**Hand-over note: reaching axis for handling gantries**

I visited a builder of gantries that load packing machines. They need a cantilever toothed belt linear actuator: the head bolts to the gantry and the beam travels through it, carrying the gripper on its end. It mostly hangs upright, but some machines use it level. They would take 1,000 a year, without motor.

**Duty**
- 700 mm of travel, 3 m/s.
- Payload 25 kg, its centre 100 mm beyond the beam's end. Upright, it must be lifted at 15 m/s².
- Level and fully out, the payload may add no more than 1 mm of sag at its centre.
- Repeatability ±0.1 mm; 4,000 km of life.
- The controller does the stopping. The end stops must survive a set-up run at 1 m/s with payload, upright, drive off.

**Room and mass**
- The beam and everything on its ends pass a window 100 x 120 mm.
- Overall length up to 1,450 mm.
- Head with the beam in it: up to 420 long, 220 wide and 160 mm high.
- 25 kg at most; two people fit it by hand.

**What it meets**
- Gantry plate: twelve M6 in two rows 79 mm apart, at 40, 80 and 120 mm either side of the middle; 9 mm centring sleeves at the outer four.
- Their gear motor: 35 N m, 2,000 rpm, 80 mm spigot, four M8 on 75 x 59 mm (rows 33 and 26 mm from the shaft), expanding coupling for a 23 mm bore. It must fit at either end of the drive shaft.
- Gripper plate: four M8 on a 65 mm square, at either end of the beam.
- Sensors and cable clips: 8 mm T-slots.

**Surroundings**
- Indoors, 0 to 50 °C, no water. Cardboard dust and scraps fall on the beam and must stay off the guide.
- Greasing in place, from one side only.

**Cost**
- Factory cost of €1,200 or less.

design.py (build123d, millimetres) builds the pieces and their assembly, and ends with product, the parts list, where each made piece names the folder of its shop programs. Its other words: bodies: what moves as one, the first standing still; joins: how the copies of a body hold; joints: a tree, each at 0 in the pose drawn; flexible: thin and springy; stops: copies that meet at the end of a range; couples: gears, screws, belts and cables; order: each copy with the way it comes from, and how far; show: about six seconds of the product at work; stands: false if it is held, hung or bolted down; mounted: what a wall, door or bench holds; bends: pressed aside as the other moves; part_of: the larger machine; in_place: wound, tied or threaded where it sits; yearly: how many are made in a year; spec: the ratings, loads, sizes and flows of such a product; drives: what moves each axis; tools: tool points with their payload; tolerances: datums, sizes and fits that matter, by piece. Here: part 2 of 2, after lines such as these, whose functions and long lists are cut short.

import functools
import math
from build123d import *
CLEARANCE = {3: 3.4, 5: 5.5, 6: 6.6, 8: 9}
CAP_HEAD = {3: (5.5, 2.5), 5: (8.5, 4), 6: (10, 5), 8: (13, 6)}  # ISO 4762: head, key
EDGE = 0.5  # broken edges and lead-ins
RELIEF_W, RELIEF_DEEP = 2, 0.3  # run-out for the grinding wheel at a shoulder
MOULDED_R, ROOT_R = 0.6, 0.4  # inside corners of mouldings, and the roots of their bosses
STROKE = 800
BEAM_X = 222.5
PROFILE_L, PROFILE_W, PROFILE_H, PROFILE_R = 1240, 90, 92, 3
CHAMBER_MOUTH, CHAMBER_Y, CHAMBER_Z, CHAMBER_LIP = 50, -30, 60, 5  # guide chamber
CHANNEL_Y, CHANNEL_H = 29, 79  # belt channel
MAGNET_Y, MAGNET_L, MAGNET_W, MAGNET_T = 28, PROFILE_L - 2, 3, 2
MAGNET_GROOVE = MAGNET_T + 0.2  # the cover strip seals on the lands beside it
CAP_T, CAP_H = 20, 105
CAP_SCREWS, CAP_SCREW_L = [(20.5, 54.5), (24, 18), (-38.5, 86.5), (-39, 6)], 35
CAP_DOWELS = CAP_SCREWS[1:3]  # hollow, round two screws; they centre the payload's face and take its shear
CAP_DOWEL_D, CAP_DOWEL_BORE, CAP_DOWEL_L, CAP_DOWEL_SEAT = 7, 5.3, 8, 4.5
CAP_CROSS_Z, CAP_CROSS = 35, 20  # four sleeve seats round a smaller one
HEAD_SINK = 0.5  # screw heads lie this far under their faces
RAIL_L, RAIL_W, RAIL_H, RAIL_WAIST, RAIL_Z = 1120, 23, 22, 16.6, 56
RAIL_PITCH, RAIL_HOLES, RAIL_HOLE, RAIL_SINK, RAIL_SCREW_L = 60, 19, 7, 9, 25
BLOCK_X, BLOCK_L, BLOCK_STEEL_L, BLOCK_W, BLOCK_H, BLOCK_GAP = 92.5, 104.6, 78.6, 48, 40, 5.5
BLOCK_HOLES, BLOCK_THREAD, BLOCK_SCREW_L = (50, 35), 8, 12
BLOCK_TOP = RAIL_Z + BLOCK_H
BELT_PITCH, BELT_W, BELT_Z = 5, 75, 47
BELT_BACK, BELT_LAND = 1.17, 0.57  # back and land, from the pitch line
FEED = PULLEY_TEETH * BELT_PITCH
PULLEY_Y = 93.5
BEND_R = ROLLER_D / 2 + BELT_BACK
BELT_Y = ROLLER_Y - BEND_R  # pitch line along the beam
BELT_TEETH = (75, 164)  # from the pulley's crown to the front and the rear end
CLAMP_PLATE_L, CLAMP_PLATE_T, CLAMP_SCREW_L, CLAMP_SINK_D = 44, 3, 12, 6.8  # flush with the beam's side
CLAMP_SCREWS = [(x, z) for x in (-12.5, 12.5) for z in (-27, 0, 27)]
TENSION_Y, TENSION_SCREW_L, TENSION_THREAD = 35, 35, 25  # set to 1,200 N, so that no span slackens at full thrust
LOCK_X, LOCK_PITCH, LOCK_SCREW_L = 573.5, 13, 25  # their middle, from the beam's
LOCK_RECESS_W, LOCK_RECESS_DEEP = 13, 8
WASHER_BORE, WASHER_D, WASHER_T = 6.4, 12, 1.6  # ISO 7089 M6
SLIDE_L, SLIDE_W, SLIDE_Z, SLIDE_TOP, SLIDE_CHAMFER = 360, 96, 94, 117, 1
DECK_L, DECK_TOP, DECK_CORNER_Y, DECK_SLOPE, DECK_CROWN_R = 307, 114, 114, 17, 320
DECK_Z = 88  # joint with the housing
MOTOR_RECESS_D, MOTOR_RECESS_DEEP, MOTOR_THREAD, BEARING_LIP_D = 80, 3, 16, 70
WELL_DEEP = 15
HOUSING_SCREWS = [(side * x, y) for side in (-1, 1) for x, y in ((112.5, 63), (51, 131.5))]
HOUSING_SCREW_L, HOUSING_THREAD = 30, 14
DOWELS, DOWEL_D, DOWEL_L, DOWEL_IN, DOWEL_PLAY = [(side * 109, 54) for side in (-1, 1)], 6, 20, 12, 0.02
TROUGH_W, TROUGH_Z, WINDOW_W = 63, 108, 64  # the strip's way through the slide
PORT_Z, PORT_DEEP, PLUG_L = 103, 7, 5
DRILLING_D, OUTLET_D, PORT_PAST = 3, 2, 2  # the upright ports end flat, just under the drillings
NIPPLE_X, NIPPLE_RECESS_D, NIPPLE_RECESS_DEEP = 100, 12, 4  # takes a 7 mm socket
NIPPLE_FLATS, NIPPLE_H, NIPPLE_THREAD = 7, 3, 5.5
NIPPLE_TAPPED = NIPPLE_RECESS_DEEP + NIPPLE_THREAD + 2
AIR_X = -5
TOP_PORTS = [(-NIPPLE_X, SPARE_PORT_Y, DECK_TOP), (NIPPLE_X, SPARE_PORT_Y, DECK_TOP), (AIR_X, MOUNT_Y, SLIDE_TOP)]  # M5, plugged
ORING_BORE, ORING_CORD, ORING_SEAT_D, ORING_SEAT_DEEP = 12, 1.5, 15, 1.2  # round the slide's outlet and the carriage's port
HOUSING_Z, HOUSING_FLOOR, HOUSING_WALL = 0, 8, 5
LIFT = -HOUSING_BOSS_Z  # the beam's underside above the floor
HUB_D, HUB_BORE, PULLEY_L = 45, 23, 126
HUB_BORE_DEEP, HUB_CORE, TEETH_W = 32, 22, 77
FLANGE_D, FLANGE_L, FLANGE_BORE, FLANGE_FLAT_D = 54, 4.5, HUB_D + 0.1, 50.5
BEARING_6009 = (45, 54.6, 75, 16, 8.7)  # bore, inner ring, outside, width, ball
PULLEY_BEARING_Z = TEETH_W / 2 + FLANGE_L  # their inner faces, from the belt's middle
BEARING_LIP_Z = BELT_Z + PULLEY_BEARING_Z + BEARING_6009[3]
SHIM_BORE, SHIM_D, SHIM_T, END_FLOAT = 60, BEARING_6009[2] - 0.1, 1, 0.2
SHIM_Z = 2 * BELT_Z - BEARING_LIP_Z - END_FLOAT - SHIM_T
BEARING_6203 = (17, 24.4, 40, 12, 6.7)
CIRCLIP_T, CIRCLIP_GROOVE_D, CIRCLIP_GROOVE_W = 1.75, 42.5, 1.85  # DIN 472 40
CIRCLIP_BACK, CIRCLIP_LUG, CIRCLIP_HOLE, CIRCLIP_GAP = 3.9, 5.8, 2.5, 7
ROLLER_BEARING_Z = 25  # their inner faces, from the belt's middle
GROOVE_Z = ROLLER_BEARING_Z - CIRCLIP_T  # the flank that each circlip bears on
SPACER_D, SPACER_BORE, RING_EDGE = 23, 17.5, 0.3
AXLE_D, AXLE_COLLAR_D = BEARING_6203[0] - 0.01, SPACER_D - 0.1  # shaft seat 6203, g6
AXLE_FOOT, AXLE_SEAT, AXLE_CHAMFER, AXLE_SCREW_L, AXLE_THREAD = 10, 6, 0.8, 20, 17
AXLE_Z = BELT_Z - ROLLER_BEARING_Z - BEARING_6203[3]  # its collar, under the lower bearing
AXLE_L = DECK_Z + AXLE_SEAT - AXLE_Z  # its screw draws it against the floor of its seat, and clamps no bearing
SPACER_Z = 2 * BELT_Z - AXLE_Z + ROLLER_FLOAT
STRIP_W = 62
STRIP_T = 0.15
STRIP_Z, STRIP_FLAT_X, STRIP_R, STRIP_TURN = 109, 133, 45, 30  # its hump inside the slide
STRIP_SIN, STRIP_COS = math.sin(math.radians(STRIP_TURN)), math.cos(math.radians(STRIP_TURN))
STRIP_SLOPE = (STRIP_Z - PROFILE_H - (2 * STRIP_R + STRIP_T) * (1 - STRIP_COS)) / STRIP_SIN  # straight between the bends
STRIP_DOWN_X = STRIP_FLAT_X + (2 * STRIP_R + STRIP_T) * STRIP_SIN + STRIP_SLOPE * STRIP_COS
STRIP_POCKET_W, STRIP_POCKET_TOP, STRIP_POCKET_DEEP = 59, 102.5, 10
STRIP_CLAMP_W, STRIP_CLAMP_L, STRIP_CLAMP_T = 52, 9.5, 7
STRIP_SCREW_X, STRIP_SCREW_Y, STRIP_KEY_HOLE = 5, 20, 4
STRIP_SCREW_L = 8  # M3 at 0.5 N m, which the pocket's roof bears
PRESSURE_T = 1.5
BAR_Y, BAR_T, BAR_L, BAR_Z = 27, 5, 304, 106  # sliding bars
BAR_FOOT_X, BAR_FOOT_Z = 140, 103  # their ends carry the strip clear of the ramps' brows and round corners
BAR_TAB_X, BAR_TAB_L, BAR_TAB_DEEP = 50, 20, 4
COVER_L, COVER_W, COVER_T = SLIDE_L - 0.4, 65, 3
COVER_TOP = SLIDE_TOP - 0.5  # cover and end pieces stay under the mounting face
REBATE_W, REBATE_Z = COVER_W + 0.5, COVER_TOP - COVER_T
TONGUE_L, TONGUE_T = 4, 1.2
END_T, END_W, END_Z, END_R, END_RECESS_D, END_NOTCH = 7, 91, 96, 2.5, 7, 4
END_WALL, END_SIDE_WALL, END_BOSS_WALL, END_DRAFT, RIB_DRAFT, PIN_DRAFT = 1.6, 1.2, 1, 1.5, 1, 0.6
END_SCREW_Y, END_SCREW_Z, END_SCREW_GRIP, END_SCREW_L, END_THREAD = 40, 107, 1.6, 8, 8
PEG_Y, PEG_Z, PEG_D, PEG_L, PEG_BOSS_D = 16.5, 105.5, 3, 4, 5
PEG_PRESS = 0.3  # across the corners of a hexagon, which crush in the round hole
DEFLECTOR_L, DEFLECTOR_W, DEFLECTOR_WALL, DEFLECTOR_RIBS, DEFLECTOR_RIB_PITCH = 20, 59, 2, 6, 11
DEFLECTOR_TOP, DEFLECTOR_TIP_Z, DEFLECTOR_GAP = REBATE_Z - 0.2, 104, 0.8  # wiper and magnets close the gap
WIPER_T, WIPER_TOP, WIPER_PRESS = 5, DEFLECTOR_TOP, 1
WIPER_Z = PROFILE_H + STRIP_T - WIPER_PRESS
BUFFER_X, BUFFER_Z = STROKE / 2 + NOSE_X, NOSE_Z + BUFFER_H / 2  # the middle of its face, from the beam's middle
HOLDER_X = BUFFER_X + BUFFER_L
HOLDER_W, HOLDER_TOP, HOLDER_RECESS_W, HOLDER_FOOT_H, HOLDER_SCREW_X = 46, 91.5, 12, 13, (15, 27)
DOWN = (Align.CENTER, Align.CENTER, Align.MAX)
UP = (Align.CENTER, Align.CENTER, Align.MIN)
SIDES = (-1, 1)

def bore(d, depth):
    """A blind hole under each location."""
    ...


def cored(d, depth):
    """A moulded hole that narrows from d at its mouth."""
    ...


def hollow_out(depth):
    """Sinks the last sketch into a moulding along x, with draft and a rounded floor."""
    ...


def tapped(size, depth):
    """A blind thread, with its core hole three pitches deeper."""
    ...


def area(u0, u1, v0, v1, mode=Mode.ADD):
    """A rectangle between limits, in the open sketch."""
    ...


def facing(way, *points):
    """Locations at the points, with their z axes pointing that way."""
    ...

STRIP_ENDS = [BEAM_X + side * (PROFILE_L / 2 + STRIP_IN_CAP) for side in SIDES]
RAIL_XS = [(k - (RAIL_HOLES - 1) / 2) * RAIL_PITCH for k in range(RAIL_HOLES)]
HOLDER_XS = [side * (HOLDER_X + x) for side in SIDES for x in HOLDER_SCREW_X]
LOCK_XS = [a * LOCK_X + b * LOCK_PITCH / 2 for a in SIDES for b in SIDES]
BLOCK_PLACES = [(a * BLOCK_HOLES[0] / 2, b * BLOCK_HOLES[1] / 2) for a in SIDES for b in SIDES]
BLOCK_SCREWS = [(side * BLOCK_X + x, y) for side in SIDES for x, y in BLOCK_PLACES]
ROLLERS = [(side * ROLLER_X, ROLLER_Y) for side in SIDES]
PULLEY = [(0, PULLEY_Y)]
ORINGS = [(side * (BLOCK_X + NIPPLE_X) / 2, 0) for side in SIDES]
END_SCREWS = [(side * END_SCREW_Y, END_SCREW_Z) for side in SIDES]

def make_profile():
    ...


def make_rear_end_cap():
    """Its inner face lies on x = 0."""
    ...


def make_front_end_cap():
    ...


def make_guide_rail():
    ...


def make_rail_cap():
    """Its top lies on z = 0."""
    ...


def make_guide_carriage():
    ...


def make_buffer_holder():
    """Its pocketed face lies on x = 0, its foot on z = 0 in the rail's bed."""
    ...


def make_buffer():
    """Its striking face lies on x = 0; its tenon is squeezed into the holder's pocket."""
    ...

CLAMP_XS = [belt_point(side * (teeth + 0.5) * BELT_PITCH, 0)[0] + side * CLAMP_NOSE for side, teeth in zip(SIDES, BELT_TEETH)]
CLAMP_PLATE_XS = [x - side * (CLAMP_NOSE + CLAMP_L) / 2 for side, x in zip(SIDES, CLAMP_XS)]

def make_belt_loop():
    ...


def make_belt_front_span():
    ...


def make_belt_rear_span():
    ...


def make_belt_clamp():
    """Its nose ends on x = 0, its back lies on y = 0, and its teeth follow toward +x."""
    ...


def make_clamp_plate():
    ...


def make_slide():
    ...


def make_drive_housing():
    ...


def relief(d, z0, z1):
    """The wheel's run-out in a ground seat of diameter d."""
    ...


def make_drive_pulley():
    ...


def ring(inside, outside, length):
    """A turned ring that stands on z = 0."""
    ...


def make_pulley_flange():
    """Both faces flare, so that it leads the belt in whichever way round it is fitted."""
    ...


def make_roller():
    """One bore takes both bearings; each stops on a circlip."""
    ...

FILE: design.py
def make_roller_axle():
    """Its collar's upper face lies on z = 0."""
    with BuildPart() as axle:
        Cylinder(AXLE_D / 2, AXLE_L, align=UP)
        add(relief(BEARING_6203[0], 0, RELIEF_W), mode=Mode.SUBTRACT)
        Cylinder(AXLE_COLLAR_D / 2, AXLE_FOOT, align=DOWN)  # the collar rests in the housing's floor
        chamfer(axle.edges().group_by(Axis.Z)[0] + axle.edges().group_by(Axis.Z)[-1], AXLE_CHAMFER)
        with Locations((0, 0, AXLE_L)):
            tapped(8, AXLE_THREAD)
    return axle.part


def make_roller_spacer():
    return ring(SPACER_BORE, SPACER_D, DECK_Z - SPACER_Z)


# ---------------------------------------------------------------- cover strip and its guides

def under_strip(h, x0, x1, z):
    """The side view from x0 to x1 of all that lies over z and under the line h above the strip's underside."""
    brow = Vector(STRIP_FLAT_X + (STRIP_R + h) * STRIP_SIN, STRIP_Z - STRIP_R + (STRIP_R + h) * STRIP_COS)
    foot = brow + Vector(STRIP_COS, -STRIP_SIN) * STRIP_SLOPE
    with BuildSketch() as side:
        with BuildLine():
            Polyline((STRIP_FLAT_X, STRIP_Z + h), (0, STRIP_Z + h), (0, 0), (PROFILE_L, 0), (PROFILE_L, PROFILE_H + h), (STRIP_DOWN_X, PROFILE_H + h))
            TangentArc((STRIP_DOWN_X, PROFILE_H + h), foot, tangent=(-1, 0))
            Line(foot, brow)
            TangentArc((STRIP_FLAT_X, STRIP_Z + h), brow, tangent=(1, 0))
        make_face()
        mirror(about=Plane.YZ)
        area(x0, x1, z, SLIDE_TOP, Mode.INTERSECT)
    return side.sketch


def make_cover_strip():
    """A flat spring band, drawn as it lies."""
    with BuildPart() as strip:
        with BuildSketch(Plane.XZ):
            add(under_strip(STRIP_T, *STRIP_ENDS, CHAMBER_Z))
            add(under_strip(0, *STRIP_ENDS, CHAMBER_Z), mode=Mode.SUBTRACT)
        extrude(amount=STRIP_W / 2, both=True)
    return strip.part


def make_magnetic_strip():
    with BuildPart() as magnet:
        Box(MAGNET_L, MAGNET_W, MAGNET_T, align=UP)
    return magnet.part


def make_strip_clamp():
    """Its top, on z = 0, bears on the roof of the end cap's pocket."""
    with BuildPart() as clamp:
        Box(STRIP_CLAMP_L, STRIP_CLAMP_W, STRIP_CLAMP_T, align=DOWN)
        with GridLocations(1, 2 * STRIP_SCREW_Y, 1, 2):
            Hole(3 / 2)  # M3 through
    return clamp.part


def make_pressure_plate():
    with BuildPart() as plate:
        with BuildSketch():
            RectangleRounded(STRIP_CLAMP_L, STRIP_W, 1)
        extrude(amount=PRESSURE_T)
    return plate.part


def make_sliding_bar():
    with BuildPart() as bar:
        with BuildSketch(Plane.XZ):
            add(under_strip(0, -BAR_L / 2, BAR_L / 2, BAR_Z))
            for side in SIDES:
                area(side * BAR_TAB_X - BAR_TAB_L / 2, side * BAR_TAB_X + BAR_TAB_L / 2, BAR_Z - BAR_TAB_DEEP, BAR_Z)
                add(under_strip(0, side * BAR_FOOT_X, side * BAR_L / 2, BAR_FOOT_Z))
        extrude(amount=BAR_T / 2, both=True)
    return bar.part


def make_slide_cover():
    with BuildPart() as cover:
        Box(COVER_L, COVER_W, COVER_T, align=UP)
        Box(SLIDE_L + 2 * TONGUE_L, COVER_W, TONGUE_T, align=UP)  # tongues under the end pieces
    return cover.part


def make_end_piece():
    """A shell that is open toward the slide's end face, x = 0."""
    hollow, low, high = END_T - END_WALL, END_Z + END_WALL, COVER_TOP - END_WALL
    with BuildPart() as end:
        with BuildSketch(Plane.YZ):
            area(-END_W / 2, END_W / 2, END_Z, COVER_TOP)
        extrude(amount=END_T, taper=END_DRAFT)
        fillet(end.faces().sort_by(Axis.X)[-1].edges().sort_by(Axis.Z)[1:], END_R)
        with BuildSketch(Plane.YZ) as room:
            area(END_SIDE_WALL - END_W / 2, END_W / 2 - END_SIDE_WALL, low, high)
            with Locations(*END_SCREWS):
                Circle(END_RECESS_D / 2 + END_BOSS_WALL, mode=Mode.SUBTRACT)
            fillet(room.vertices(), 2 * ROOT_R)
            area(-TROUGH_W / 2, TROUGH_W / 2, PROFILE_H, high)  # the wiper comes out below
        hollow_out(hollow)
        with BuildSketch(Plane.YZ.offset(END_T)) as recesses:  # for the screws; each opens to its side
            with Locations(END_SCREWS[1]):
                Circle(END_RECESS_D / 2)
                Rectangle(END_RECESS_D, END_NOTCH, align=(Align.MIN, Align.CENTER))
            fillet(recesses.vertices().group_by(Axis.X)[-2], END_R)
            mirror(about=Plane.YZ)
        hollow_out(END_SCREW_GRIP - END_T)
        with Locations(*facing((-1, 0, 0), *[(0, y, z) for y, z in END_SCREWS])):
            cored(CLEARANCE[3], END_T)
        with Locations(*facing((-1, 0, 0), *[(0, side * PEG_Y, PEG_Z) for side in SIDES])):  # bosses for the deflector's pegs
            Cone(PEG_BOSS_D / 2, PEG_BOSS_D / 2 - 0.1, hollow, align=DOWN)
            cored(PEG_D, hollow)
        fillet(end.edges().filter_by(GeomType.CIRCLE).filter_by(lambda edge: edge.is_closed).group_by(Axis.X)[-1], ROOT_R)
    return end.part


def make_deflector():
    """Its back lies on x = 0; the curved ribs lay the strip down."""
    root = DEFLECTOR_WALL / 2
    tip = root - DEFLECTOR_L * math.tan(math.radians(RIB_DRAFT))
    with BuildPart() as deflector:
        with BuildSketch(Plane.XY.offset(PROFILE_H)) as comb:
            with GridLocations(1, DEFLECTOR_RIB_PITCH, 1, DEFLECTOR_RIBS):
                Polygon((0, -root), (0, root), (-DEFLECTOR_L, tip), (-DEFLECTOR_L, -tip), align=None)
            area(-DEFLECTOR_WALL, 0, -DEFLECTOR_W / 2, DEFLECTOR_W / 2)
            fillet(comb.vertices().group_by(Axis.X)[1].sort_by(Axis.Y)[1:-1], MOULDED_R)
        extrude(amount=DEFLECTOR_TOP - PROFILE_H)
        with BuildSketch(Plane.XZ):
            Polygon((0, PROFILE_H), (0, DEFLECTOR_TOP), (-DEFLECTOR_WALL, DEFLECTOR_TOP), (-DEFLECTOR_L, DEFLECTOR_TIP_Z),
                    (-DEFLECTOR_L, PROFILE_H), align=None)
            with Locations((STRIP_DOWN_X - SLIDE_L / 2, PROFILE_H + STRIP_T + STRIP_R)):
                Circle(STRIP_R - DEFLECTOR_GAP, mode=Mode.INTERSECT)
        extrude(amount=STRIP_W, both=True, mode=Mode.INTERSECT)
        with Locations(*facing((1, 0, 0), *[(0, side * PEG_Y, PEG_Z) for side in SIDES])):
            Cylinder(PEG_D / 2 + EDGE, DEFLECTOR_WALL, align=DOWN)
        with BuildSketch(Plane.YZ):  # pegs
            with Locations(*[(side * PEG_Y, PEG_Z) for side in SIDES]):
                RegularPolygon((PEG_D + PEG_PRESS) / 2, 6)
        extrude(amount=PEG_L, taper=PIN_DRAFT)
        chamfer(deflector.edges().group_by(Axis.X)[-1], 0.4)
    return deflector.part


def make_wiper():
    with BuildPart() as wiper:
        with BuildSketch(Plane.YZ):
            area(-STRIP_W / 2, STRIP_W / 2, WIPER_Z, WIPER_TOP)
            with Locations(*[(side * PEG_Y, PEG_Z) for side in SIDES]):
                Circle(PEG_BOSS_D / 2, mode=Mode.SUBTRACT)
        extrude(amount=WIPER_T)
    return wiper.part


# ---------------------------------------------------------------- standard parts

def hex_socket(z, key, depth):
    """The key's room in a head whose top lies at z."""
    with BuildPart() as socket:
        with BuildSketch(Plane.XY.offset(z)):
            RegularPolygon(key / 2, 6, major_radius=False)
        extrude(amount=-depth)
    return socket.part


def make_cap_screw(size, length):
    """ISO 4762."""
    head, key = CAP_HEAD[size]
    with BuildPart() as screw:
        Cylinder(head / 2, size, align=UP)
        Cylinder(size / 2, length, align=DOWN)
        chamfer(screw.edges().group_by(Axis.Z)[0] + screw.edges().group_by(Axis.Z)[-1], size / 10)
        add(hex_socket(size, key, 0.55 * size), mode=Mode.SUBTRACT)
    return screw.part


def make_clamp_screw():
    """ISO 10642 M3."""
    with BuildPart() as screw:
        Cylinder(3 / 2, CLAMP_SCREW_L, align=DOWN)
        chamfer(screw.edges().group_by(Axis.Z)[0], 0.3)
        Cone(3 / 2, 6.72 / 2, 1.86, align=DOWN)
        add(hex_socket(0, 2, 1.32), mode=Mode.SUBTRACT)
    return screw.part


def make_axle_screw():
    """ISO 7380 M8."""
    with BuildPart() as screw:
        with BuildSketch(Plane.XZ):
            with BuildLine():
                Polyline((14 / 2, 0.66), (14 / 2, 0), (0, 0), (0, 4.4), (3, 4.4))
                RadiusArc((3, 4.4), (14 / 2, 0.66), 7.7)
            make_face()
        revolve()
        Cylinder(8 / 2, AXLE_SCREW_L, align=DOWN)
        chamfer(screw.edges().group_by(Axis.Z)[0], 0.6)
        add(hex_socket(4.4, 5, 2.6), mode=Mode.SUBTRACT)
    return screw.part


def make_set_screw(size, length):
    """ISO 4026."""
    with BuildPart() as screw:
        Cylinder(size / 2, length, align=DOWN)
        chamfer(screw.edges().group_by(Axis.Z)[0], 0.12 * size)
        add(hex_socket(0, size / 2, 0.39 * length), mode=Mode.SUBTRACT)
    return screw.part


def make_dowel():
    with BuildPart() as dowel:
        Cylinder(DOWEL_D / 2, DOWEL_L, align=UP)
        chamfer(dowel.edges().filter_by(GeomType.CIRCLE), 0.6)
    return dowel.part


def make_hollow_dowel():
    return ring(CAP_DOWEL_BORE, CAP_DOWEL_D, CAP_DOWEL_L)


def make_inner_ring(bearing):
    inside, shoulder, outside, width, ball = bearing
    with BuildPart() as inner:
        add(ring(inside, shoulder, width))
        with Locations((0, 0, width / 2)):
            Torus((inside + outside) / 4, ball / 2 + 0.02, mode=Mode.SUBTRACT)
    return inner.part


def make_outer_ring(bearing):
    """With both seals."""
    inside, shoulder, outside, width, ball = bearing
    with BuildPart() as outer:
        with Locations((0, 0, 0.3), (0, 0, width - 1.3)):
            Cylinder((outside - 1) / 2, 1, align=UP)
        Hole((shoulder + 0.1) / 2)
        add(ring(outside - shoulder + inside, outside, width))
        with Locations((0, 0, width / 2)):
            Torus((inside + outside) / 4, ball / 2)  # the row of balls in its cage
    return outer.part


def make_circlip():
    """DIN 472, sprung into its groove."""
    outer = CIRCLIP_GROOVE_D / 2
    reach, across = outer - CIRCLIP_LUG + CIRCLIP_HOLE, CIRCLIP_GAP / 2 + CIRCLIP_HOLE
    turn = math.asin(across / reach)
    with BuildPart() as clip:
        with BuildSketch() as flat:
            Circle(outer + CIRCLIP_BACK)
            with Locations((0, -0.2 * CIRCLIP_BACK)):
                Circle(outer - 0.8 * CIRCLIP_BACK, mode=Mode.SUBTRACT)  # it thins toward its lugs
            with Locations(Rot(0, 0, math.degrees(turn)) * Pos(-CIRCLIP_GAP / 4, -outer)):
                Rectangle(2 * CIRCLIP_HOLE + CIRCLIP_GAP / 2, 2 * CIRCLIP_LUG)
            mirror(about=Plane.YZ)
            Circle(outer, mode=Mode.INTERSECT)
            area(-CIRCLIP_GAP / 2, CIRCLIP_GAP / 2, -2 * outer, 0, Mode.SUBTRACT)
            fillet(flat.vertices(), 0.2 * CIRCLIP_BACK)
            with Locations(*[(side * across, -reach * math.cos(turn)) for side in SIDES]):
                Circle(CIRCLIP_HOLE / 2, mode=Mode.SUBTRACT)  # for the pliers
        extrude(amount=CIRCLIP_T)
    return clip.part


def make_washer(inside, outside, thickness):
    with BuildPart() as washer:
        Cylinder(outside / 2, thickness, align=UP)
        Hole(inside / 2)
    return washer.part


def make_grease_nipple():
    """Funnel type, DIN 3405 A M6."""
    with BuildPart() as nipple:
        Cylinder(6 / 2, NIPPLE_THREAD, align=DOWN)
        chamfer(nipple.edges().group_by(Axis.Z)[0], 0.6)
        with BuildSketch():
            RegularPolygon(NIPPLE_FLATS / 2, 6, major_radius=False)
        extrude(amount=NIPPLE_H)
        with Locations((0, 0, NIPPLE_H)):
            Cone(1, 3, 1.5, align=DOWN, mode=Mode.SUBTRACT)
        with Locations((0, 0, NIPPLE_H - 1.8)):
            Sphere(0.9)  # the ball that closes it
        bore(2.5, NIPPLE_THREAD)
    return nipple.part


def make_o_ring():
    with BuildPart() as seal:
        Torus((ORING_BORE + ORING_CORD) / 2, ORING_CORD / 2)
    return seal.part


if __name__ == "__main__":
    head, beam = Pos(0, 0, LIFT), Pos(BEAM_X, 0, LIFT)
    ends = [Rot(0, 0, 180), Rot(0, 0, 0)]  # front and rear
    pulley_bearings = [head * Pos(0, PULLEY_Y, BELT_Z + z) for z in (-PULLEY_BEARING_Z - BEARING_6009[3], PULLEY_BEARING_Z)]
    roller_bearings = [head * Pos(x, y, z) for x, y in ROLLERS for z in (AXLE_Z, BELT_Z + ROLLER_BEARING_Z)]
    strip_clamps = [beam * end * Pos(PROFILE_L / 2 + STRIP_SCREW_X, 0, 0) for end in ends]
    slide_ends = [head * end * Pos(SLIDE_L / 2, 0, 0) for end in ends]
    clamp_plates = [head * Location((x, BELT_Y + BELT_BACK, BELT_Z), (-90, 0, 0)) for x in CLAMP_PLATE_XS]
    locks = [beam * Location((x, PROFILE_W / 2 - LOCK_RECESS_DEEP, BELT_Z), (-90, 0, 0)) for x in LOCK_XS]
    outer_face = PROFILE_L / 2 + CAP_T - HEAD_SINK

    carriage, holder, buffer, magnet = make_guide_carriage(), make_buffer_holder(), make_buffer(), make_magnetic_strip()
    belt_clamp, clamp_plate, clamp_screw = make_belt_clamp(), make_clamp_plate(), make_clamp_screw()
    strip_clamp, pressure_plate, sliding_bar = make_strip_clamp(), make_pressure_plate(), make_sliding_bar()
    end_piece, deflector, wiper = make_end_piece(), make_deflector(), make_wiper()
    roller, axle, spacer = make_roller(), make_roller_axle(), make_roller_spacer()
    flange, circlip, dowel, nipple, o_ring = make_pulley_flange(), make_circlip(), make_dowel(), make_grease_nipple(), make_o_ring()
    rail_cap, hollow_dowel = make_rail_cap(), make_hollow_dowel()
    inner_6009, outer_6009 = make_inner_ring(BEARING_6009), make_outer_ring(BEARING_6009)
    inner_6203, outer_6203 = make_inner_ring(BEARING_6203), make_outer_ring(BEARING_6203)
    rail_screw, cap_screw = make_cap_screw(6, RAIL_SCREW_L), make_cap_screw(5, CAP_SCREW_L)
    tension_screw, axle_screw = make_cap_screw(8, TENSION_SCREW_L), make_axle_screw()
    lock_screw, lock_washer = make_cap_screw(6, LOCK_SCREW_L), make_washer(WASHER_BORE, WASHER_D, WASHER_T)
    carriage_screw, housing_screw = make_cap_screw(6, BLOCK_SCREW_L), make_cap_screw(6, HOUSING_SCREW_L)
    end_screw, strip_screw, plug = make_cap_screw(3, END_SCREW_L), make_set_screw(3, STRIP_SCREW_L), make_set_screw(5, PLUG_L)

    assembly = Compound(children=[
        head * make_slide(),  # Slide-1
        head * make_drive_housing(),  # Drive housing-1
        *[head * Pos(x, y, DECK_TOP - 6 - HEAD_SINK) * housing_screw for x, y in HOUSING_SCREWS],  # Housing screw
        *[head * Pos(x, y, DECK_Z + DOWEL_IN - DOWEL_L) * dowel for x, y in DOWELS],  # Dowel
        *[head * Pos(side * BLOCK_X, 0, RAIL_Z) * carriage for side in SIDES],  # Guide carriage
        *[head * Pos(x, y, TROUGH_Z - 6 - 2 * HEAD_SINK) * carriage_screw for x, y in BLOCK_SCREWS],  # Carriage screw
        *[head * Pos(x, y, BLOCK_TOP + ORING_SEAT_DEEP / 2) * o_ring for x, y in ORINGS],  # O-ring
        *[head * Location((side * NIPPLE_X, NIPPLE_RECESS_DEEP - SLIDE_W / 2, PORT_Z), (90, 0, 0)) * nipple for side in SIDES],  # Grease nipple
        *[head * Pos(x, y, z - HEAD_SINK) * plug for x, y, z in TOP_PORTS],  # Port plug
        head * Location((AIR_X, HEAD_SINK - SLIDE_W / 2, PORT_Z), (90, 0, 0)) * plug,  # Port plug-4

        head * Pos(0, PULLEY_Y, BELT_Z) * make_drive_pulley(),  # Drive pulley-1
        *[head * Pos(0, PULLEY_Y, BELT_Z + z) * flange for z in (-PULLEY_BEARING_Z, TEETH_W / 2)],  # Pulley flange
        *[place * inner_6009 for place in pulley_bearings],  # Pulley bearing inner ring
        *[place * outer_6009 for place in pulley_bearings],  # Pulley bearing outer ring
        head * Pos(0, PULLEY_Y, SHIM_Z) * make_washer(SHIM_BORE, SHIM_D, SHIM_T),  # Shim ring-1
        *[head * Pos(x, y, BELT_Z) * roller for x, y in ROLLERS],  # Roller
        *[head * Pos(x, y, BELT_Z + z) * circlip for x, y in ROLLERS for z in (-ROLLER_BEARING_Z, GROOVE_Z)],  # Roller circlip
        *[place * inner_6203 for place in roller_bearings],  # Roller bearing inner ring
        *[place * outer_6203 for place in roller_bearings],  # Roller bearing outer ring
        *[head * Pos(x, y, AXLE_Z) * axle for x, y in ROLLERS],  # Roller axle
        *[head * Pos(x, y, SPACER_Z) * spacer for x, y in ROLLERS],  # Roller spacer
        *[head * Pos(x, y, DECK_TOP - WELL_DEEP) * axle_screw for x, y in ROLLERS],  # Axle screw

        *[head * Pos(0, side * BAR_Y, 0) * sliding_bar for side in SIDES],  # Sliding bar
        head * Pos(0, 0, REBATE_Z) * make_slide_cover(),  # Slide cover-1
        *[place * end_piece for place in slide_ends],  # End piece
        *[place * deflector for place in slide_ends],  # Deflector
        *[place * Pos(END_T - END_WALL - WIPER_T, 0, 0) * wiper for place in slide_ends],  # Wiper
        *[place * Location((END_SCREW_GRIP, y, z), (0, 90, 0)) * end_screw for place in slide_ends for y, z in END_SCREWS],  # End piece screw

        beam * make_profile(),  # Profile-1
        beam * Pos(0, 0, RAIL_Z) * make_guide_rail(),  # Guide rail-1
        *[beam * Pos(x, 0, RAIL_Z + RAIL_H - RAIL_SINK) * rail_screw for x in RAIL_XS],  # Rail screw
        *[beam * Pos(x, 0, RAIL_Z + RAIL_H) * rail_cap for x in RAIL_XS],  # Rail cap
        *[beam * end * Pos(HOLDER_X, 0, RAIL_Z) * holder for end in ends],  # Buffer holder
        *[beam * Pos(x, 0, RAIL_Z + HOLDER_FOOT_H) * rail_screw for x in HOLDER_XS],  # Holder screw
        *[beam * end * Pos(BUFFER_X, 0, BUFFER_Z) * buffer for end in ends],  # Buffer
        *[beam * Location((side * (PROFILE_L - CAP_DOWEL_L) / 2, y, z), (0, side * 90, 0)) * hollow_dowel
          for side in SIDES for y, z in CAP_DOWELS],  # Hollow dowel
        beam * Pos(-PROFILE_L / 2, 0, 0) * make_front_end_cap(),  # Front end cap-1
        beam * Pos(PROFILE_L / 2, 0, 0) * make_rear_end_cap(),  # Rear end cap-1
        *[beam * Location((side * (outer_face - 5), y, z), (0, side * 90, 0)) * cap_screw for side in SIDES for y, z in CAP_SCREWS],  # End cap screw

        head * Pos(0, 0, BELT_Z) * make_belt_front_span(),  # Belt front span-1
        head * Pos(0, 0, BELT_Z) * make_belt_loop(),  # Belt loop-1
        head * Pos(0, 0, BELT_Z) * make_belt_rear_span(),  # Belt rear span-1
        *[head * Location((x, CHANNEL_Y, BELT_Z), (0, turn, 0)) * belt_clamp for x, turn in zip(CLAMP_XS, (0, 180))],  # Belt clamp
        *[place * clamp_plate for place in clamp_plates],  # Clamp plate
        *[place * Pos(x, z, CLAMP_PLATE_T) * clamp_screw for place in clamp_plates for x, z in CLAMP_SCREWS],  # Clamp screw
        *[beam * Location((side * (outer_face - 8), TENSION_Y, BELT_Z), (0, side * 90, 0)) * tension_screw for side in SIDES],  # Tension screw
        *[place * lock_washer for place in locks],  # Clamp washer
        *[place * Pos(0, 0, WASHER_T) * lock_screw for place in locks],  # Clamp lock screw

        head * make_cover_strip(),  # Cover strip-1
        *[beam * Pos(0, side * MAGNET_Y, PROFILE_H - MAGNET_GROOVE) * magnet for side in SIDES],  # Magnetic strip
        *[place * Pos(0, 0, PROFILE_H + STRIP_T) * pressure_plate for place in strip_clamps],  # Pressure plate
        *[place * Pos(0, 0, STRIP_POCKET_TOP) * strip_clamp for place in strip_clamps],  # Strip clamp
        *[place * Pos(0, side * STRIP_SCREW_Y, PROFILE_H + STRIP_T + PRESSURE_T + STRIP_SCREW_L) * strip_screw
          for place in strip_clamps for side in SIDES],  # Strip screw
    ])


def copies(name, count, first=1):
    return [f"{name}-{k}" for k in range(first, first + count)]


def made(folder, material, finish, **more):
    return {"folder": folder, "material": material, "finish": finish, **more}


def bored(place, z, size):
    """A bore that lines up with its mate across the joint of slide and housing."""
    return {"at": [*place, z], "size": size, "position": 0.04}


def level(point, within):
    """The plane face through the point."""
    return {"at": list(point), "place": within}


def put(names, way, travel):
    return {"put": names, "from": way, "travel": travel}


ABOVE, BELOW, NEAR, FAR, FRONT, REAR = [0, 0, 1], [0, 0, -1], [0, -1, 0], [0, 1, 0], [-1, 0, 0], [1, 0, 0]
BOTH_ENDS = ((1, FRONT), (2, REAR))
THRUST, TORQUE, SPEED = 1200, 33, 5000  # N, N m, mm/s
TOOL_POINT = [BEAM_X - PROFILE_L / 2 - CAP_T, 0, LIFT + CAP_CROSS_Z]
TRAVEL = [-STROKE / 2 - BEAM_X, STROKE / 2 - BEAM_X]
GUIDE = f"profile rail and carriage 25, long, {RAIL_L} long, 32.7 kN, grease port on top"
BELT = f"timing belt round-tooth 5 mm (5M), {BELT_W} wide, open, {(sum(BELT_TEETH) + 1) * BELT_PITCH} long"
ANODISED = "anodised aluminium"
N7_75, N7_40, F6_75 = [-0.019, 0.011], [-0.013, 0.012], [0, 0.019]  # limits of the bearings' seats, from their sizes as drawn

product = {
    "name": "cantilever toothed belt linear actuator, size 90",
    "yearly": 1000,
    "part_of": "handling gantry",
    "stands": False,
    "mounted": ["Slide-1"],  # by its twelve M6; the gantry's builder fences the beam's path
    "pieces": {
        "Slide": made("slide", "aluminium A356", "aluminium"),
        "Drive housing": made("drive_housing", "aluminium 6061-T6", ANODISED),
        "Drive pulley": made("drive_pulley", "stainless steel 303", "stainless steel"),
        "Pulley flange": made("pulley_flange", "stainless steel 303", "stainless steel"),
        "Roller": made("roller", "aluminium 6063-T6", ANODISED),
        "Roller axle": made("roller_axle", "steel C45", "blackened steel"),
        "Roller spacer": made("roller_spacer", "free-cutting steel 11SMnPb30", "blackened steel"),
        "Sliding bar": made("sliding_bar", "acetal (POM)", "white plastic"),
        "Slide cover": made("slide_cover", "aluminium 6061-T6", "#404040 paint"),
        "End piece": made("end_piece", "PC-ABS", "#dcdddf plastic"),
        "Deflector": made("deflector", "acetal (POM)", "black plastic"),
        "Wiper": made("wiper", "felt", "black felt"),
        "Profile": made("profile", "aluminium 6063-T6", ANODISED),
        "Front end cap": made("front_end_cap", "aluminium 6061-T6", ANODISED),
        "Rear end cap": made("rear_end_cap", "aluminium 6061-T6", ANODISED),
        "Buffer holder": made("buffer_holder", "aluminium 6061-T6", "aluminium"),
        "Buffer": made("buffer", "rubber PU", "black rubber"),  # 90 Shore A
        "Belt clamp": made("belt_clamp", "aluminium 6061-T6", ANODISED),
        "Clamp plate": made("clamp_plate", "aluminium 6061-T6", ANODISED),
        "Cover strip": made("cover_strip", "stainless spring steel 301", "brushed stainless steel", flexible=True),
        "Pressure plate": made("pressure_plate", "stainless steel 304", "stainless steel"),
        "Strip clamp": made("strip_clamp", "aluminium 6061-T6", ANODISED),
        "Guide rail": {"bought": GUIDE, "material": "bearing steel", "finish": "ground steel", "grams": 3595},
        "Guide carriage": {"bought": GUIDE, "material": "bearing steel", "finish": "ground steel", "grams": 690,
                           "threads": [{"male": False, "d": 6, "pitch": 1, "from": [x, y, BLOCK_H], "to": [x, y, BLOCK_H - BLOCK_THREAD]}
                                       for x, y in BLOCK_PLACES]},
        "Rail cap": {"bought": "plastic cap C6 for the screw holes of profile rail 25", "material": "acetal (POM)",
                     "finish": "black plastic", "grams": 0.3},
        **{name: {"bought": BELT, "material": "rubber", "finish": "black rubber", "grams": grams, "flexible": True}
           for name, grams in (("Belt front span", 69), ("Belt loop", 54), ("Belt rear span", 182))},
        "Magnetic strip": {"bought": f"self-adhesive magnetic tape {MAGNET_W} x {MAGNET_T}, {MAGNET_L} long", "material": "rubber",
                           "finish": "black rubber", "grams": 27},
        # All six bearings are sealed and greased for life, with clearance C3 for their tight seats
        "Pulley bearing inner ring": {"bought": "BEARING 6009", "grams": 80},
        "Pulley bearing outer ring": {"bought": "BEARING 6009", "finish": "dark steel", "grams": 165},
        "Roller bearing inner ring": {"bought": "BEARING 6203", "grams": 20},
        "Roller bearing outer ring": {"bought": "BEARING 6203", "grams": 45},
        "Roller circlip": {"bought": "bore circlip DIN 472 40 x 1.75, groove 42.5 x 1.85", "material": "spring steel",
                           "finish": "blackened spring steel", "grams": 5, "flexible": True},
        "Shim ring": {"bought": "shim ring 60 x 75 x 1, steel, DIN 988", "material": "steel strip, cold rolled", "finish": "steel",
                      "grams": 12.5},  # or a pack of 0.7 to 1.5, for 0.15 to 0.25 of end float
        "Grease nipple": {"bought": "funnel grease nipple M6, DIN 3405 A", "material": "zinc steel", "finish": "zinc steel", "grams": 1.8,
                          "threads": [{"male": True, "d": 6, "pitch": 1, "from": [0, 0, -NIPPLE_THREAD], "to": [0, 0, 0]}]},
        "O-ring": {"bought": f"ORING {ORING_BORE}x{ORING_CORD}"},
        "Dowel": {"bought": f"ISO2338 {DOWEL_D}x{DOWEL_L}"},
        "Hollow dowel": {"bought": f"hollow dowel {CAP_DOWEL_D} h6 x {CAP_DOWEL_BORE} x {CAP_DOWEL_L}", "material": "stainless steel",
                         "finish": "stainless steel", "grams": 1},
        "Housing screw": {"bought": f"ISO4762 M6x{HOUSING_SCREW_L}", "finish": "zinc steel"},
        "Carriage screw": {"bought": f"ISO4762 M6x{BLOCK_SCREW_L}", "finish": "zinc steel"},
        "Axle screw": {"bought": f"ISO7380 M8x{AXLE_SCREW_L}", "finish": "blackened steel"},
        "End piece screw": {"bought": f"ISO4762 M3x{END_SCREW_L}", "finish": "zinc steel"},  # with a polyamide locking patch
        "Rail screw": {"bought": f"ISO4762 M6x{RAIL_SCREW_L}", "finish": "zinc steel"},
        "Holder screw": {"bought": f"ISO4762 M6x{RAIL_SCREW_L}", "finish": "zinc steel"},
        "End cap screw": {"bought": f"ISO4762 M5x{CAP_SCREW_L}", "finish": "zinc steel"},
        "Tension screw": {"bought": f"ISO4762 M8x{TENSION_SCREW_L}", "finish": "zinc steel"},
        "Clamp lock screw": {"bought": f"ISO4762 M6x{LOCK_SCREW_L}", "finish": "zinc steel"},
        "Clamp washer": {"bought": "ISO7089 M6", "finish": "zinc steel"},
        "Clamp screw": {"bought": f"ISO10642 M3x{CLAMP_SCREW_L}", "finish": "zinc steel"},
        "Strip screw": {"bought": f"ISO4026 M3x{STRIP_SCREW_L}", "finish": "zinc steel"},
        "Port plug": {"bought": f"ISO4026 M5x{PLUG_L}", "finish": "zinc steel"},
    },
    "bodies": {
        "head": ["Slide-1"],
        "beam": ["Profile-1", "Guide rail-1", "Front end cap-1", "Rear end cap-1", "Cover strip-1",
                 "Belt front span-1", "Belt rear span-1", *copies("Rail screw", RAIL_HOLES), *copies("Rail cap", RAIL_HOLES),
                 *copies("Buffer holder", 2), *copies("Holder screw", 4), *copies("Buffer", 2),
                 *copies("Hollow dowel", 4), *copies("End cap screw", 8),
                 *copies("Belt clamp", 2), *copies("Clamp plate", 2), *copies("Clamp screw", 12), *copies("Tension screw", 2),
                 *copies("Clamp washer", 4), *copies("Clamp lock screw", 4),
                 *copies("Magnetic strip", 2), *copies("Pressure plate", 2), *copies("Strip clamp", 2), *copies("Strip screw", 4)],
        "pulley": ["Drive pulley-1", *copies("Pulley flange", 2), *copies("Pulley bearing inner ring", 2)],
        "front roller": ["Roller-1", *copies("Roller bearing outer ring", 2), *copies("Roller circlip", 2)],
        "rear roller": ["Roller-2", *copies("Roller bearing outer ring", 2, 3), *copies("Roller circlip", 2, 3)],
    },
    "joins": [
        *[[name, "Drive pulley-1", "press"] for name in copies("Pulley bearing inner ring", 2)],
        # These five rings also get retaining compound, so that they do not creep when the aluminium has grown at 60 C
        ["Pulley bearing outer ring-2", "Slide-1", "press"],
        *[[f"Roller bearing outer ring-{k}", f"Roller-{(k + 1) // 2}", "press"] for k in range(1, 5)],
        *[[name, "Slide-1", "press"] for name in copies("Dowel", 2)],
        *[[f"Buffer-{k}", f"Buffer holder-{k}", "press"] for k in (1, 2)],
        *[[f"Deflector-{k}", f"End piece-{k}", "press"] for k in (1, 2)],
        *[[name, "Guide rail-1", "press"] for name in copies("Rail cap", RAIL_HOLES)],
        *[[name, "Slide-1", "glue"] for name in copies("Port plug", 4)],  # thread sealant, which a key undoes
        *[[name, "Profile-1", "glue"] for name in copies("Magnetic strip", 2)],
        *[[f"Tension screw-{k}", f"Belt clamp-{k}", "glue"] for k in (1, 2)],
        *[[name, f"Belt clamp-{k}", "glue"] for k in (1, 2) for name in copies("Clamp screw", 6, 6 * k - 5)],
        *[[name, f"Strip clamp-{k}", "glue"] for k in (1, 2) for name in copies("Strip screw", 2, 2 * k - 1)],
        *[[f"Axle screw-{k}", f"Roller axle-{k}", "glue"] for k in (1, 2)],
    ],
    "joints": [
        {"name": "stroke", "type": "slide", "on": "head", "moves": "beam", "at": [0, 0, LIFT + RAIL_Z + RAIL_H / 2], "axis": REAR, "range": TRAVEL},
        {"name": "pulley", "type": "hinge", "on": "head", "moves": "pulley", "at": [0, PULLEY_Y, LIFT + BELT_Z], "axis": ABOVE},
        *[{"name": name, "type": "hinge", "on": "head", "moves": name, "at": [x, y, LIFT + BELT_Z], "axis": ABOVE}
          for name, (x, y) in zip(("front roller", "rear roller"), ROLLERS)],
    ],
    "stops": [{"joint": "stroke", "at": TRAVEL[1], "between": ["Buffer-1", "Slide-1"]},
              {"joint": "stroke", "at": TRAVEL[0], "between": ["Buffer-2", "Slide-1"]}],
    "couples": [
        {"follows": "pulley", "drive": "stroke", "ratio": -360 / FEED, "between": ["Drive pulley-1", "Belt front span-1"], "belt": "Belt loop-1"},
        *[{"follows": f"{end} roller", "drive": "stroke", "ratio": math.degrees(1 / BEND_R), "between": [f"Roller-{k}", f"Belt {end} span-1"],
           "friction": True} for k, end in ((1, "front"), (2, "rear"))],
    ],
    "bends": [["Cover strip-1", name] for name in copies("Sliding bar", 2) + copies("Deflector", 2) + copies("Wiper", 2)],
    "drives": [{"joint": "stroke", "by": ["Drive housing-1", "Drive pulley-1"], "rated": THRUST, "peak": THRUST, "speed": SPEED, "brake": False}],
    "tools": [{"on": "Front end cap-1", "at": TOOL_POINT, "payload_kg": 30}],
    "order": [
        {"put": ["Profile-1"]},
        put(["Guide rail-1"], ABOVE, 60),
        put(copies("Rail screw", RAIL_HOLES), ABOVE, 60),
        put(copies("Rail cap", RAIL_HOLES), ABOVE, 30),
        put(copies("Guide carriage", 2), FRONT, 560),
        put(copies("Magnetic strip", 2), ABOVE, 20),
        *[step for k, way in BOTH_ENDS for step in (
            {"group": f"stop {k}", "steps": [{"put": [f"Buffer holder-{k}"]}, put([f"Buffer-{k}"], [-way[0], 0, 0], 20)]},
            put([f"@stop {k}"], ABOVE, 50))],
        put(copies("Holder screw", 4), ABOVE, 60),
        {"group": "pulley", "steps": [
            {"put": ["Drive pulley-1"]},
            *[step for k, way in ((1, BELOW), (2, ABOVE)) for step in (
                put([f"Pulley flange-{k}"], way, 30),
                put([f"Pulley bearing inner ring-{k}", f"Pulley bearing outer ring-{k}"], way, 30))]]},
        {"group": "slide", "steps": [  # on the bench, so that nothing is pressed in through the guide's balls
            {"put": ["Slide-1"]},
            put([*copies("Grease nipple", 2), "Port plug-4"], NEAR, 20),
            put(copies("Port plug", 3), ABOVE, 20),
            put(copies("Dowel", 2), BELOW, 30),
            put(["@pulley"], BELOW, 50),  # the slide is warmed to 80 C for it
            put(copies("O-ring", 2), BELOW, 20)]},  # grease keeps them in their seats
        put(["@slide"], ABOVE, 130),
        put(copies("Carriage screw", 8), ABOVE, 40),
        put(copies("Sliding bar", 2), ABOVE, 30),
        put(copies("Belt clamp", 2), FAR, 30),
        put(copies("Clamp washer", 4), FAR, 20),
        put(copies("Clamp lock screw", 4), FAR, 40),  # tightened once the belt is tensioned
        {"put": ["Belt front span-1", "Belt loop-1", "Belt rear span-1"], "in_place": "threaded"},
        put(copies("Clamp plate", 2), FAR, 20),
        put(copies("Clamp screw", 12), FAR, 30),
        *[step for k, way in BOTH_ENDS for step in (
            {"group": f"roller {k}", "steps": [  # each bearing is pressed in by its outer ring
                {"put": [f"Roller-{k}"]},
                put([f"Roller circlip-{2 * k - 1}"], BELOW, 30),
                put([f"Roller circlip-{2 * k}"], ABOVE, 30),
                put([f"Roller bearing inner ring-{2 * k - 1}", f"Roller bearing outer ring-{2 * k - 1}"], BELOW, 30),
                put([f"Roller bearing inner ring-{2 * k}", f"Roller bearing outer ring-{2 * k}"], ABOVE, 30),
                put([f"Roller spacer-{k}"], ABOVE, 20)]},
            put([f"@roller {k}"], [way[0], 1, 0], 130))],
        put(copies("Roller axle", 2), BELOW, 120),
        put(copies("Axle screw", 2), ABOVE, 40),
        {"group": "housing", "steps": [{"put": ["Drive housing-1"]}, put(["Shim ring-1"], ABOVE, 120)]},
        put(["@housing"], BELOW, 120),
        put(copies("Housing screw", 4), ABOVE, 50),
        *[put(copies("Hollow dowel", 2, 2 * k - 1), way, 20) for k, way in BOTH_ENDS],
        put(["Front end cap-1"], FRONT, 30),
        put([*copies("End cap screw", 4), "Tension screw-1"], FRONT, 50),
        put(["Rear end cap-1"], REAR, 30),

        put([*copies("End cap screw", 4, 5), "Tension screw-2"], REAR, 50),
        {"put": ["Cover strip-1"], "in_place": "threaded"},
        put(["Slide cover-1"], ABOVE, 20),
        *[step for k, way in BOTH_ENDS for step in (
            {"group": f"slide end {k}", "steps": [
                {"put": [f"End piece-{k}"]}, put([f"Wiper-{k}"], [-way[0], 0, 0], 20), put([f"Deflector-{k}"], [-way[0], 0, 0], 20)]},
            put([f"@slide end {k}"], way, 40),
            put(copies("End piece screw", 2, 2 * k - 1), way, 20))],
        *[step for k, way in BOTH_ENDS for step in (  # last, once the deflectors have drawn the strip into its hump
            {"group": f"strip clamp {k}", "steps": [{"put": [f"Strip clamp-{k}"]}, put(copies("Strip screw", 2, 2 * k - 1), ABOVE, 20)]},
            put([f"Pressure plate-{k}"], [-way[0], 0, 0], 30),
            put([f"@strip clamp {k}"], [-way[0], 0, 0], 30))],
    ],
    "show": [{"move": {"stroke": x}, "seconds": seconds} for x, seconds in ((TRAVEL[1], 1), (TRAVEL[0], 3), (0, 2))],
    "tolerances": {
        "Slide": {"general": "ISO 2768-mK", "features": [
            bored(PULLEY[0], DECK_Z + 8, N7_75), *[bored(place, DECK_Z + 4, "H7") for place in ROLLERS],
            *[bored(place, DECK_Z + 4, "JS7") for place in DOWELS], level((BEARING_LIP_D / 2 + 1, PULLEY_Y, BEARING_LIP_Z), 0.05),
            *[level((x + AXLE_D / 2 - 2, y, DECK_Z + AXLE_SEAT), 0.05) for x, y in ROLLERS]]},
        "Drive housing": {"general": "ISO 2768-mK", "features": [
            bored(PULLEY[0], HOUSING_FLOOR - 4, F6_75), *[bored(place, HOUSING_FLOOR - 4, "H7") for place in ROLLERS],
            bored(DOWELS[0], DECK_Z - 4, "H7"), level((BEARING_LIP_D / 2 + 1, PULLEY_Y, SHIM_Z), 0.05)]},
        "Drive pulley": {"general": "ISO 2768-mK", "features": [level((HUB_D / 2, 0, side * TEETH_W / 2), 0.05) for side in SIDES]},
        "Pulley flange": {"general": "ISO 2768-mK", "features": [level((FLANGE_FLAT_D / 2 - 1, 0, FLANGE_L), 0.05)]},
        "Roller": {"general": "ISO 2768-mK", "features": [
            *[{"at": [0, 0, side * (ROLLER_BEARING_Z + BEARING_6203[3] / 2)], "size": N7_40} for side in SIDES],
            *[level((CIRCLIP_GROOVE_D / 2 - EDGE, 0, side * GROOVE_Z), 0.05) for side in SIDES]]},
        "Roller axle": {"general": "ISO 2768-mK", "datums": [[AXLE_D / 2 + 1, 0, 0]], "features": [level((AXLE_D / 2 - 2, 0, AXLE_L), 0.05)]},
        "Roller spacer": {"general": "ISO 2768-mK", "features": [level((SPACER_D / 2 - 1, 0, DECK_Z - SPACER_Z), 0.05)]},
        "Profile": {"general": "ISO 2768-mK", "features": [level((RAIL_PITCH / 2, 0, RAIL_Z), 0.1)]},  # it sets the deflectors' gap
    },
    # There are no electrics on board: motor, brake, encoder, limit switches and their cables are the user's.
    "spec": {
        "grams": 22550,
        "size": [1280, 194, 137], "ip": 20, "celsius": [-10, 60], "rpm": SPEED * 60 / FEED,
        "mates": [["Profile-1", "slot I8"], ["Profile-1", "rail bed 25"], ["Guide rail-1", "rail 25"],
                  ["Guide carriage-1", "square block 25 long top"],
                  ["Drive pulley-1", "shaft seat 6009"], ["Slide-1", "housing seat 6009"], ["Drive housing-1", "housing seat 6009"],
                  ["Roller axle-1", "shaft seat 6203"], ["Roller-1", "housing seat 6203"]],
        "work": [{"drive": "pulley", "by": "motor", "out": "stroke", "travel": STROKE, "newtons": THRUST, "rated": TORQUE * 1000}],
        "flows": [*[{"of": "grease", "in": [side * NIPPLE_X, NIPPLE_TAPPED - SLIDE_W / 2, LIFT + PORT_Z],
                     "out": [side * BLOCK_X, 0, LIFT + RAIL_Z + RAIL_H + DRILLING_D], "bore": 1} for side in SIDES],
                  {"of": "air", "in": [AIR_X, PORT_DEEP - SLIDE_W / 2, LIFT + PORT_Z], "out": [AIR_X, 0, LIFT + SLIDE_Z + EDGE], "bore": OUTLET_D}],
        "loads": [{"on": "Front end cap-1", "newtons": THRUST, "way": FRONT, "at": TOOL_POINT}, {"joint": "pulley", "newton_metres": TORQUE}],
    },
}
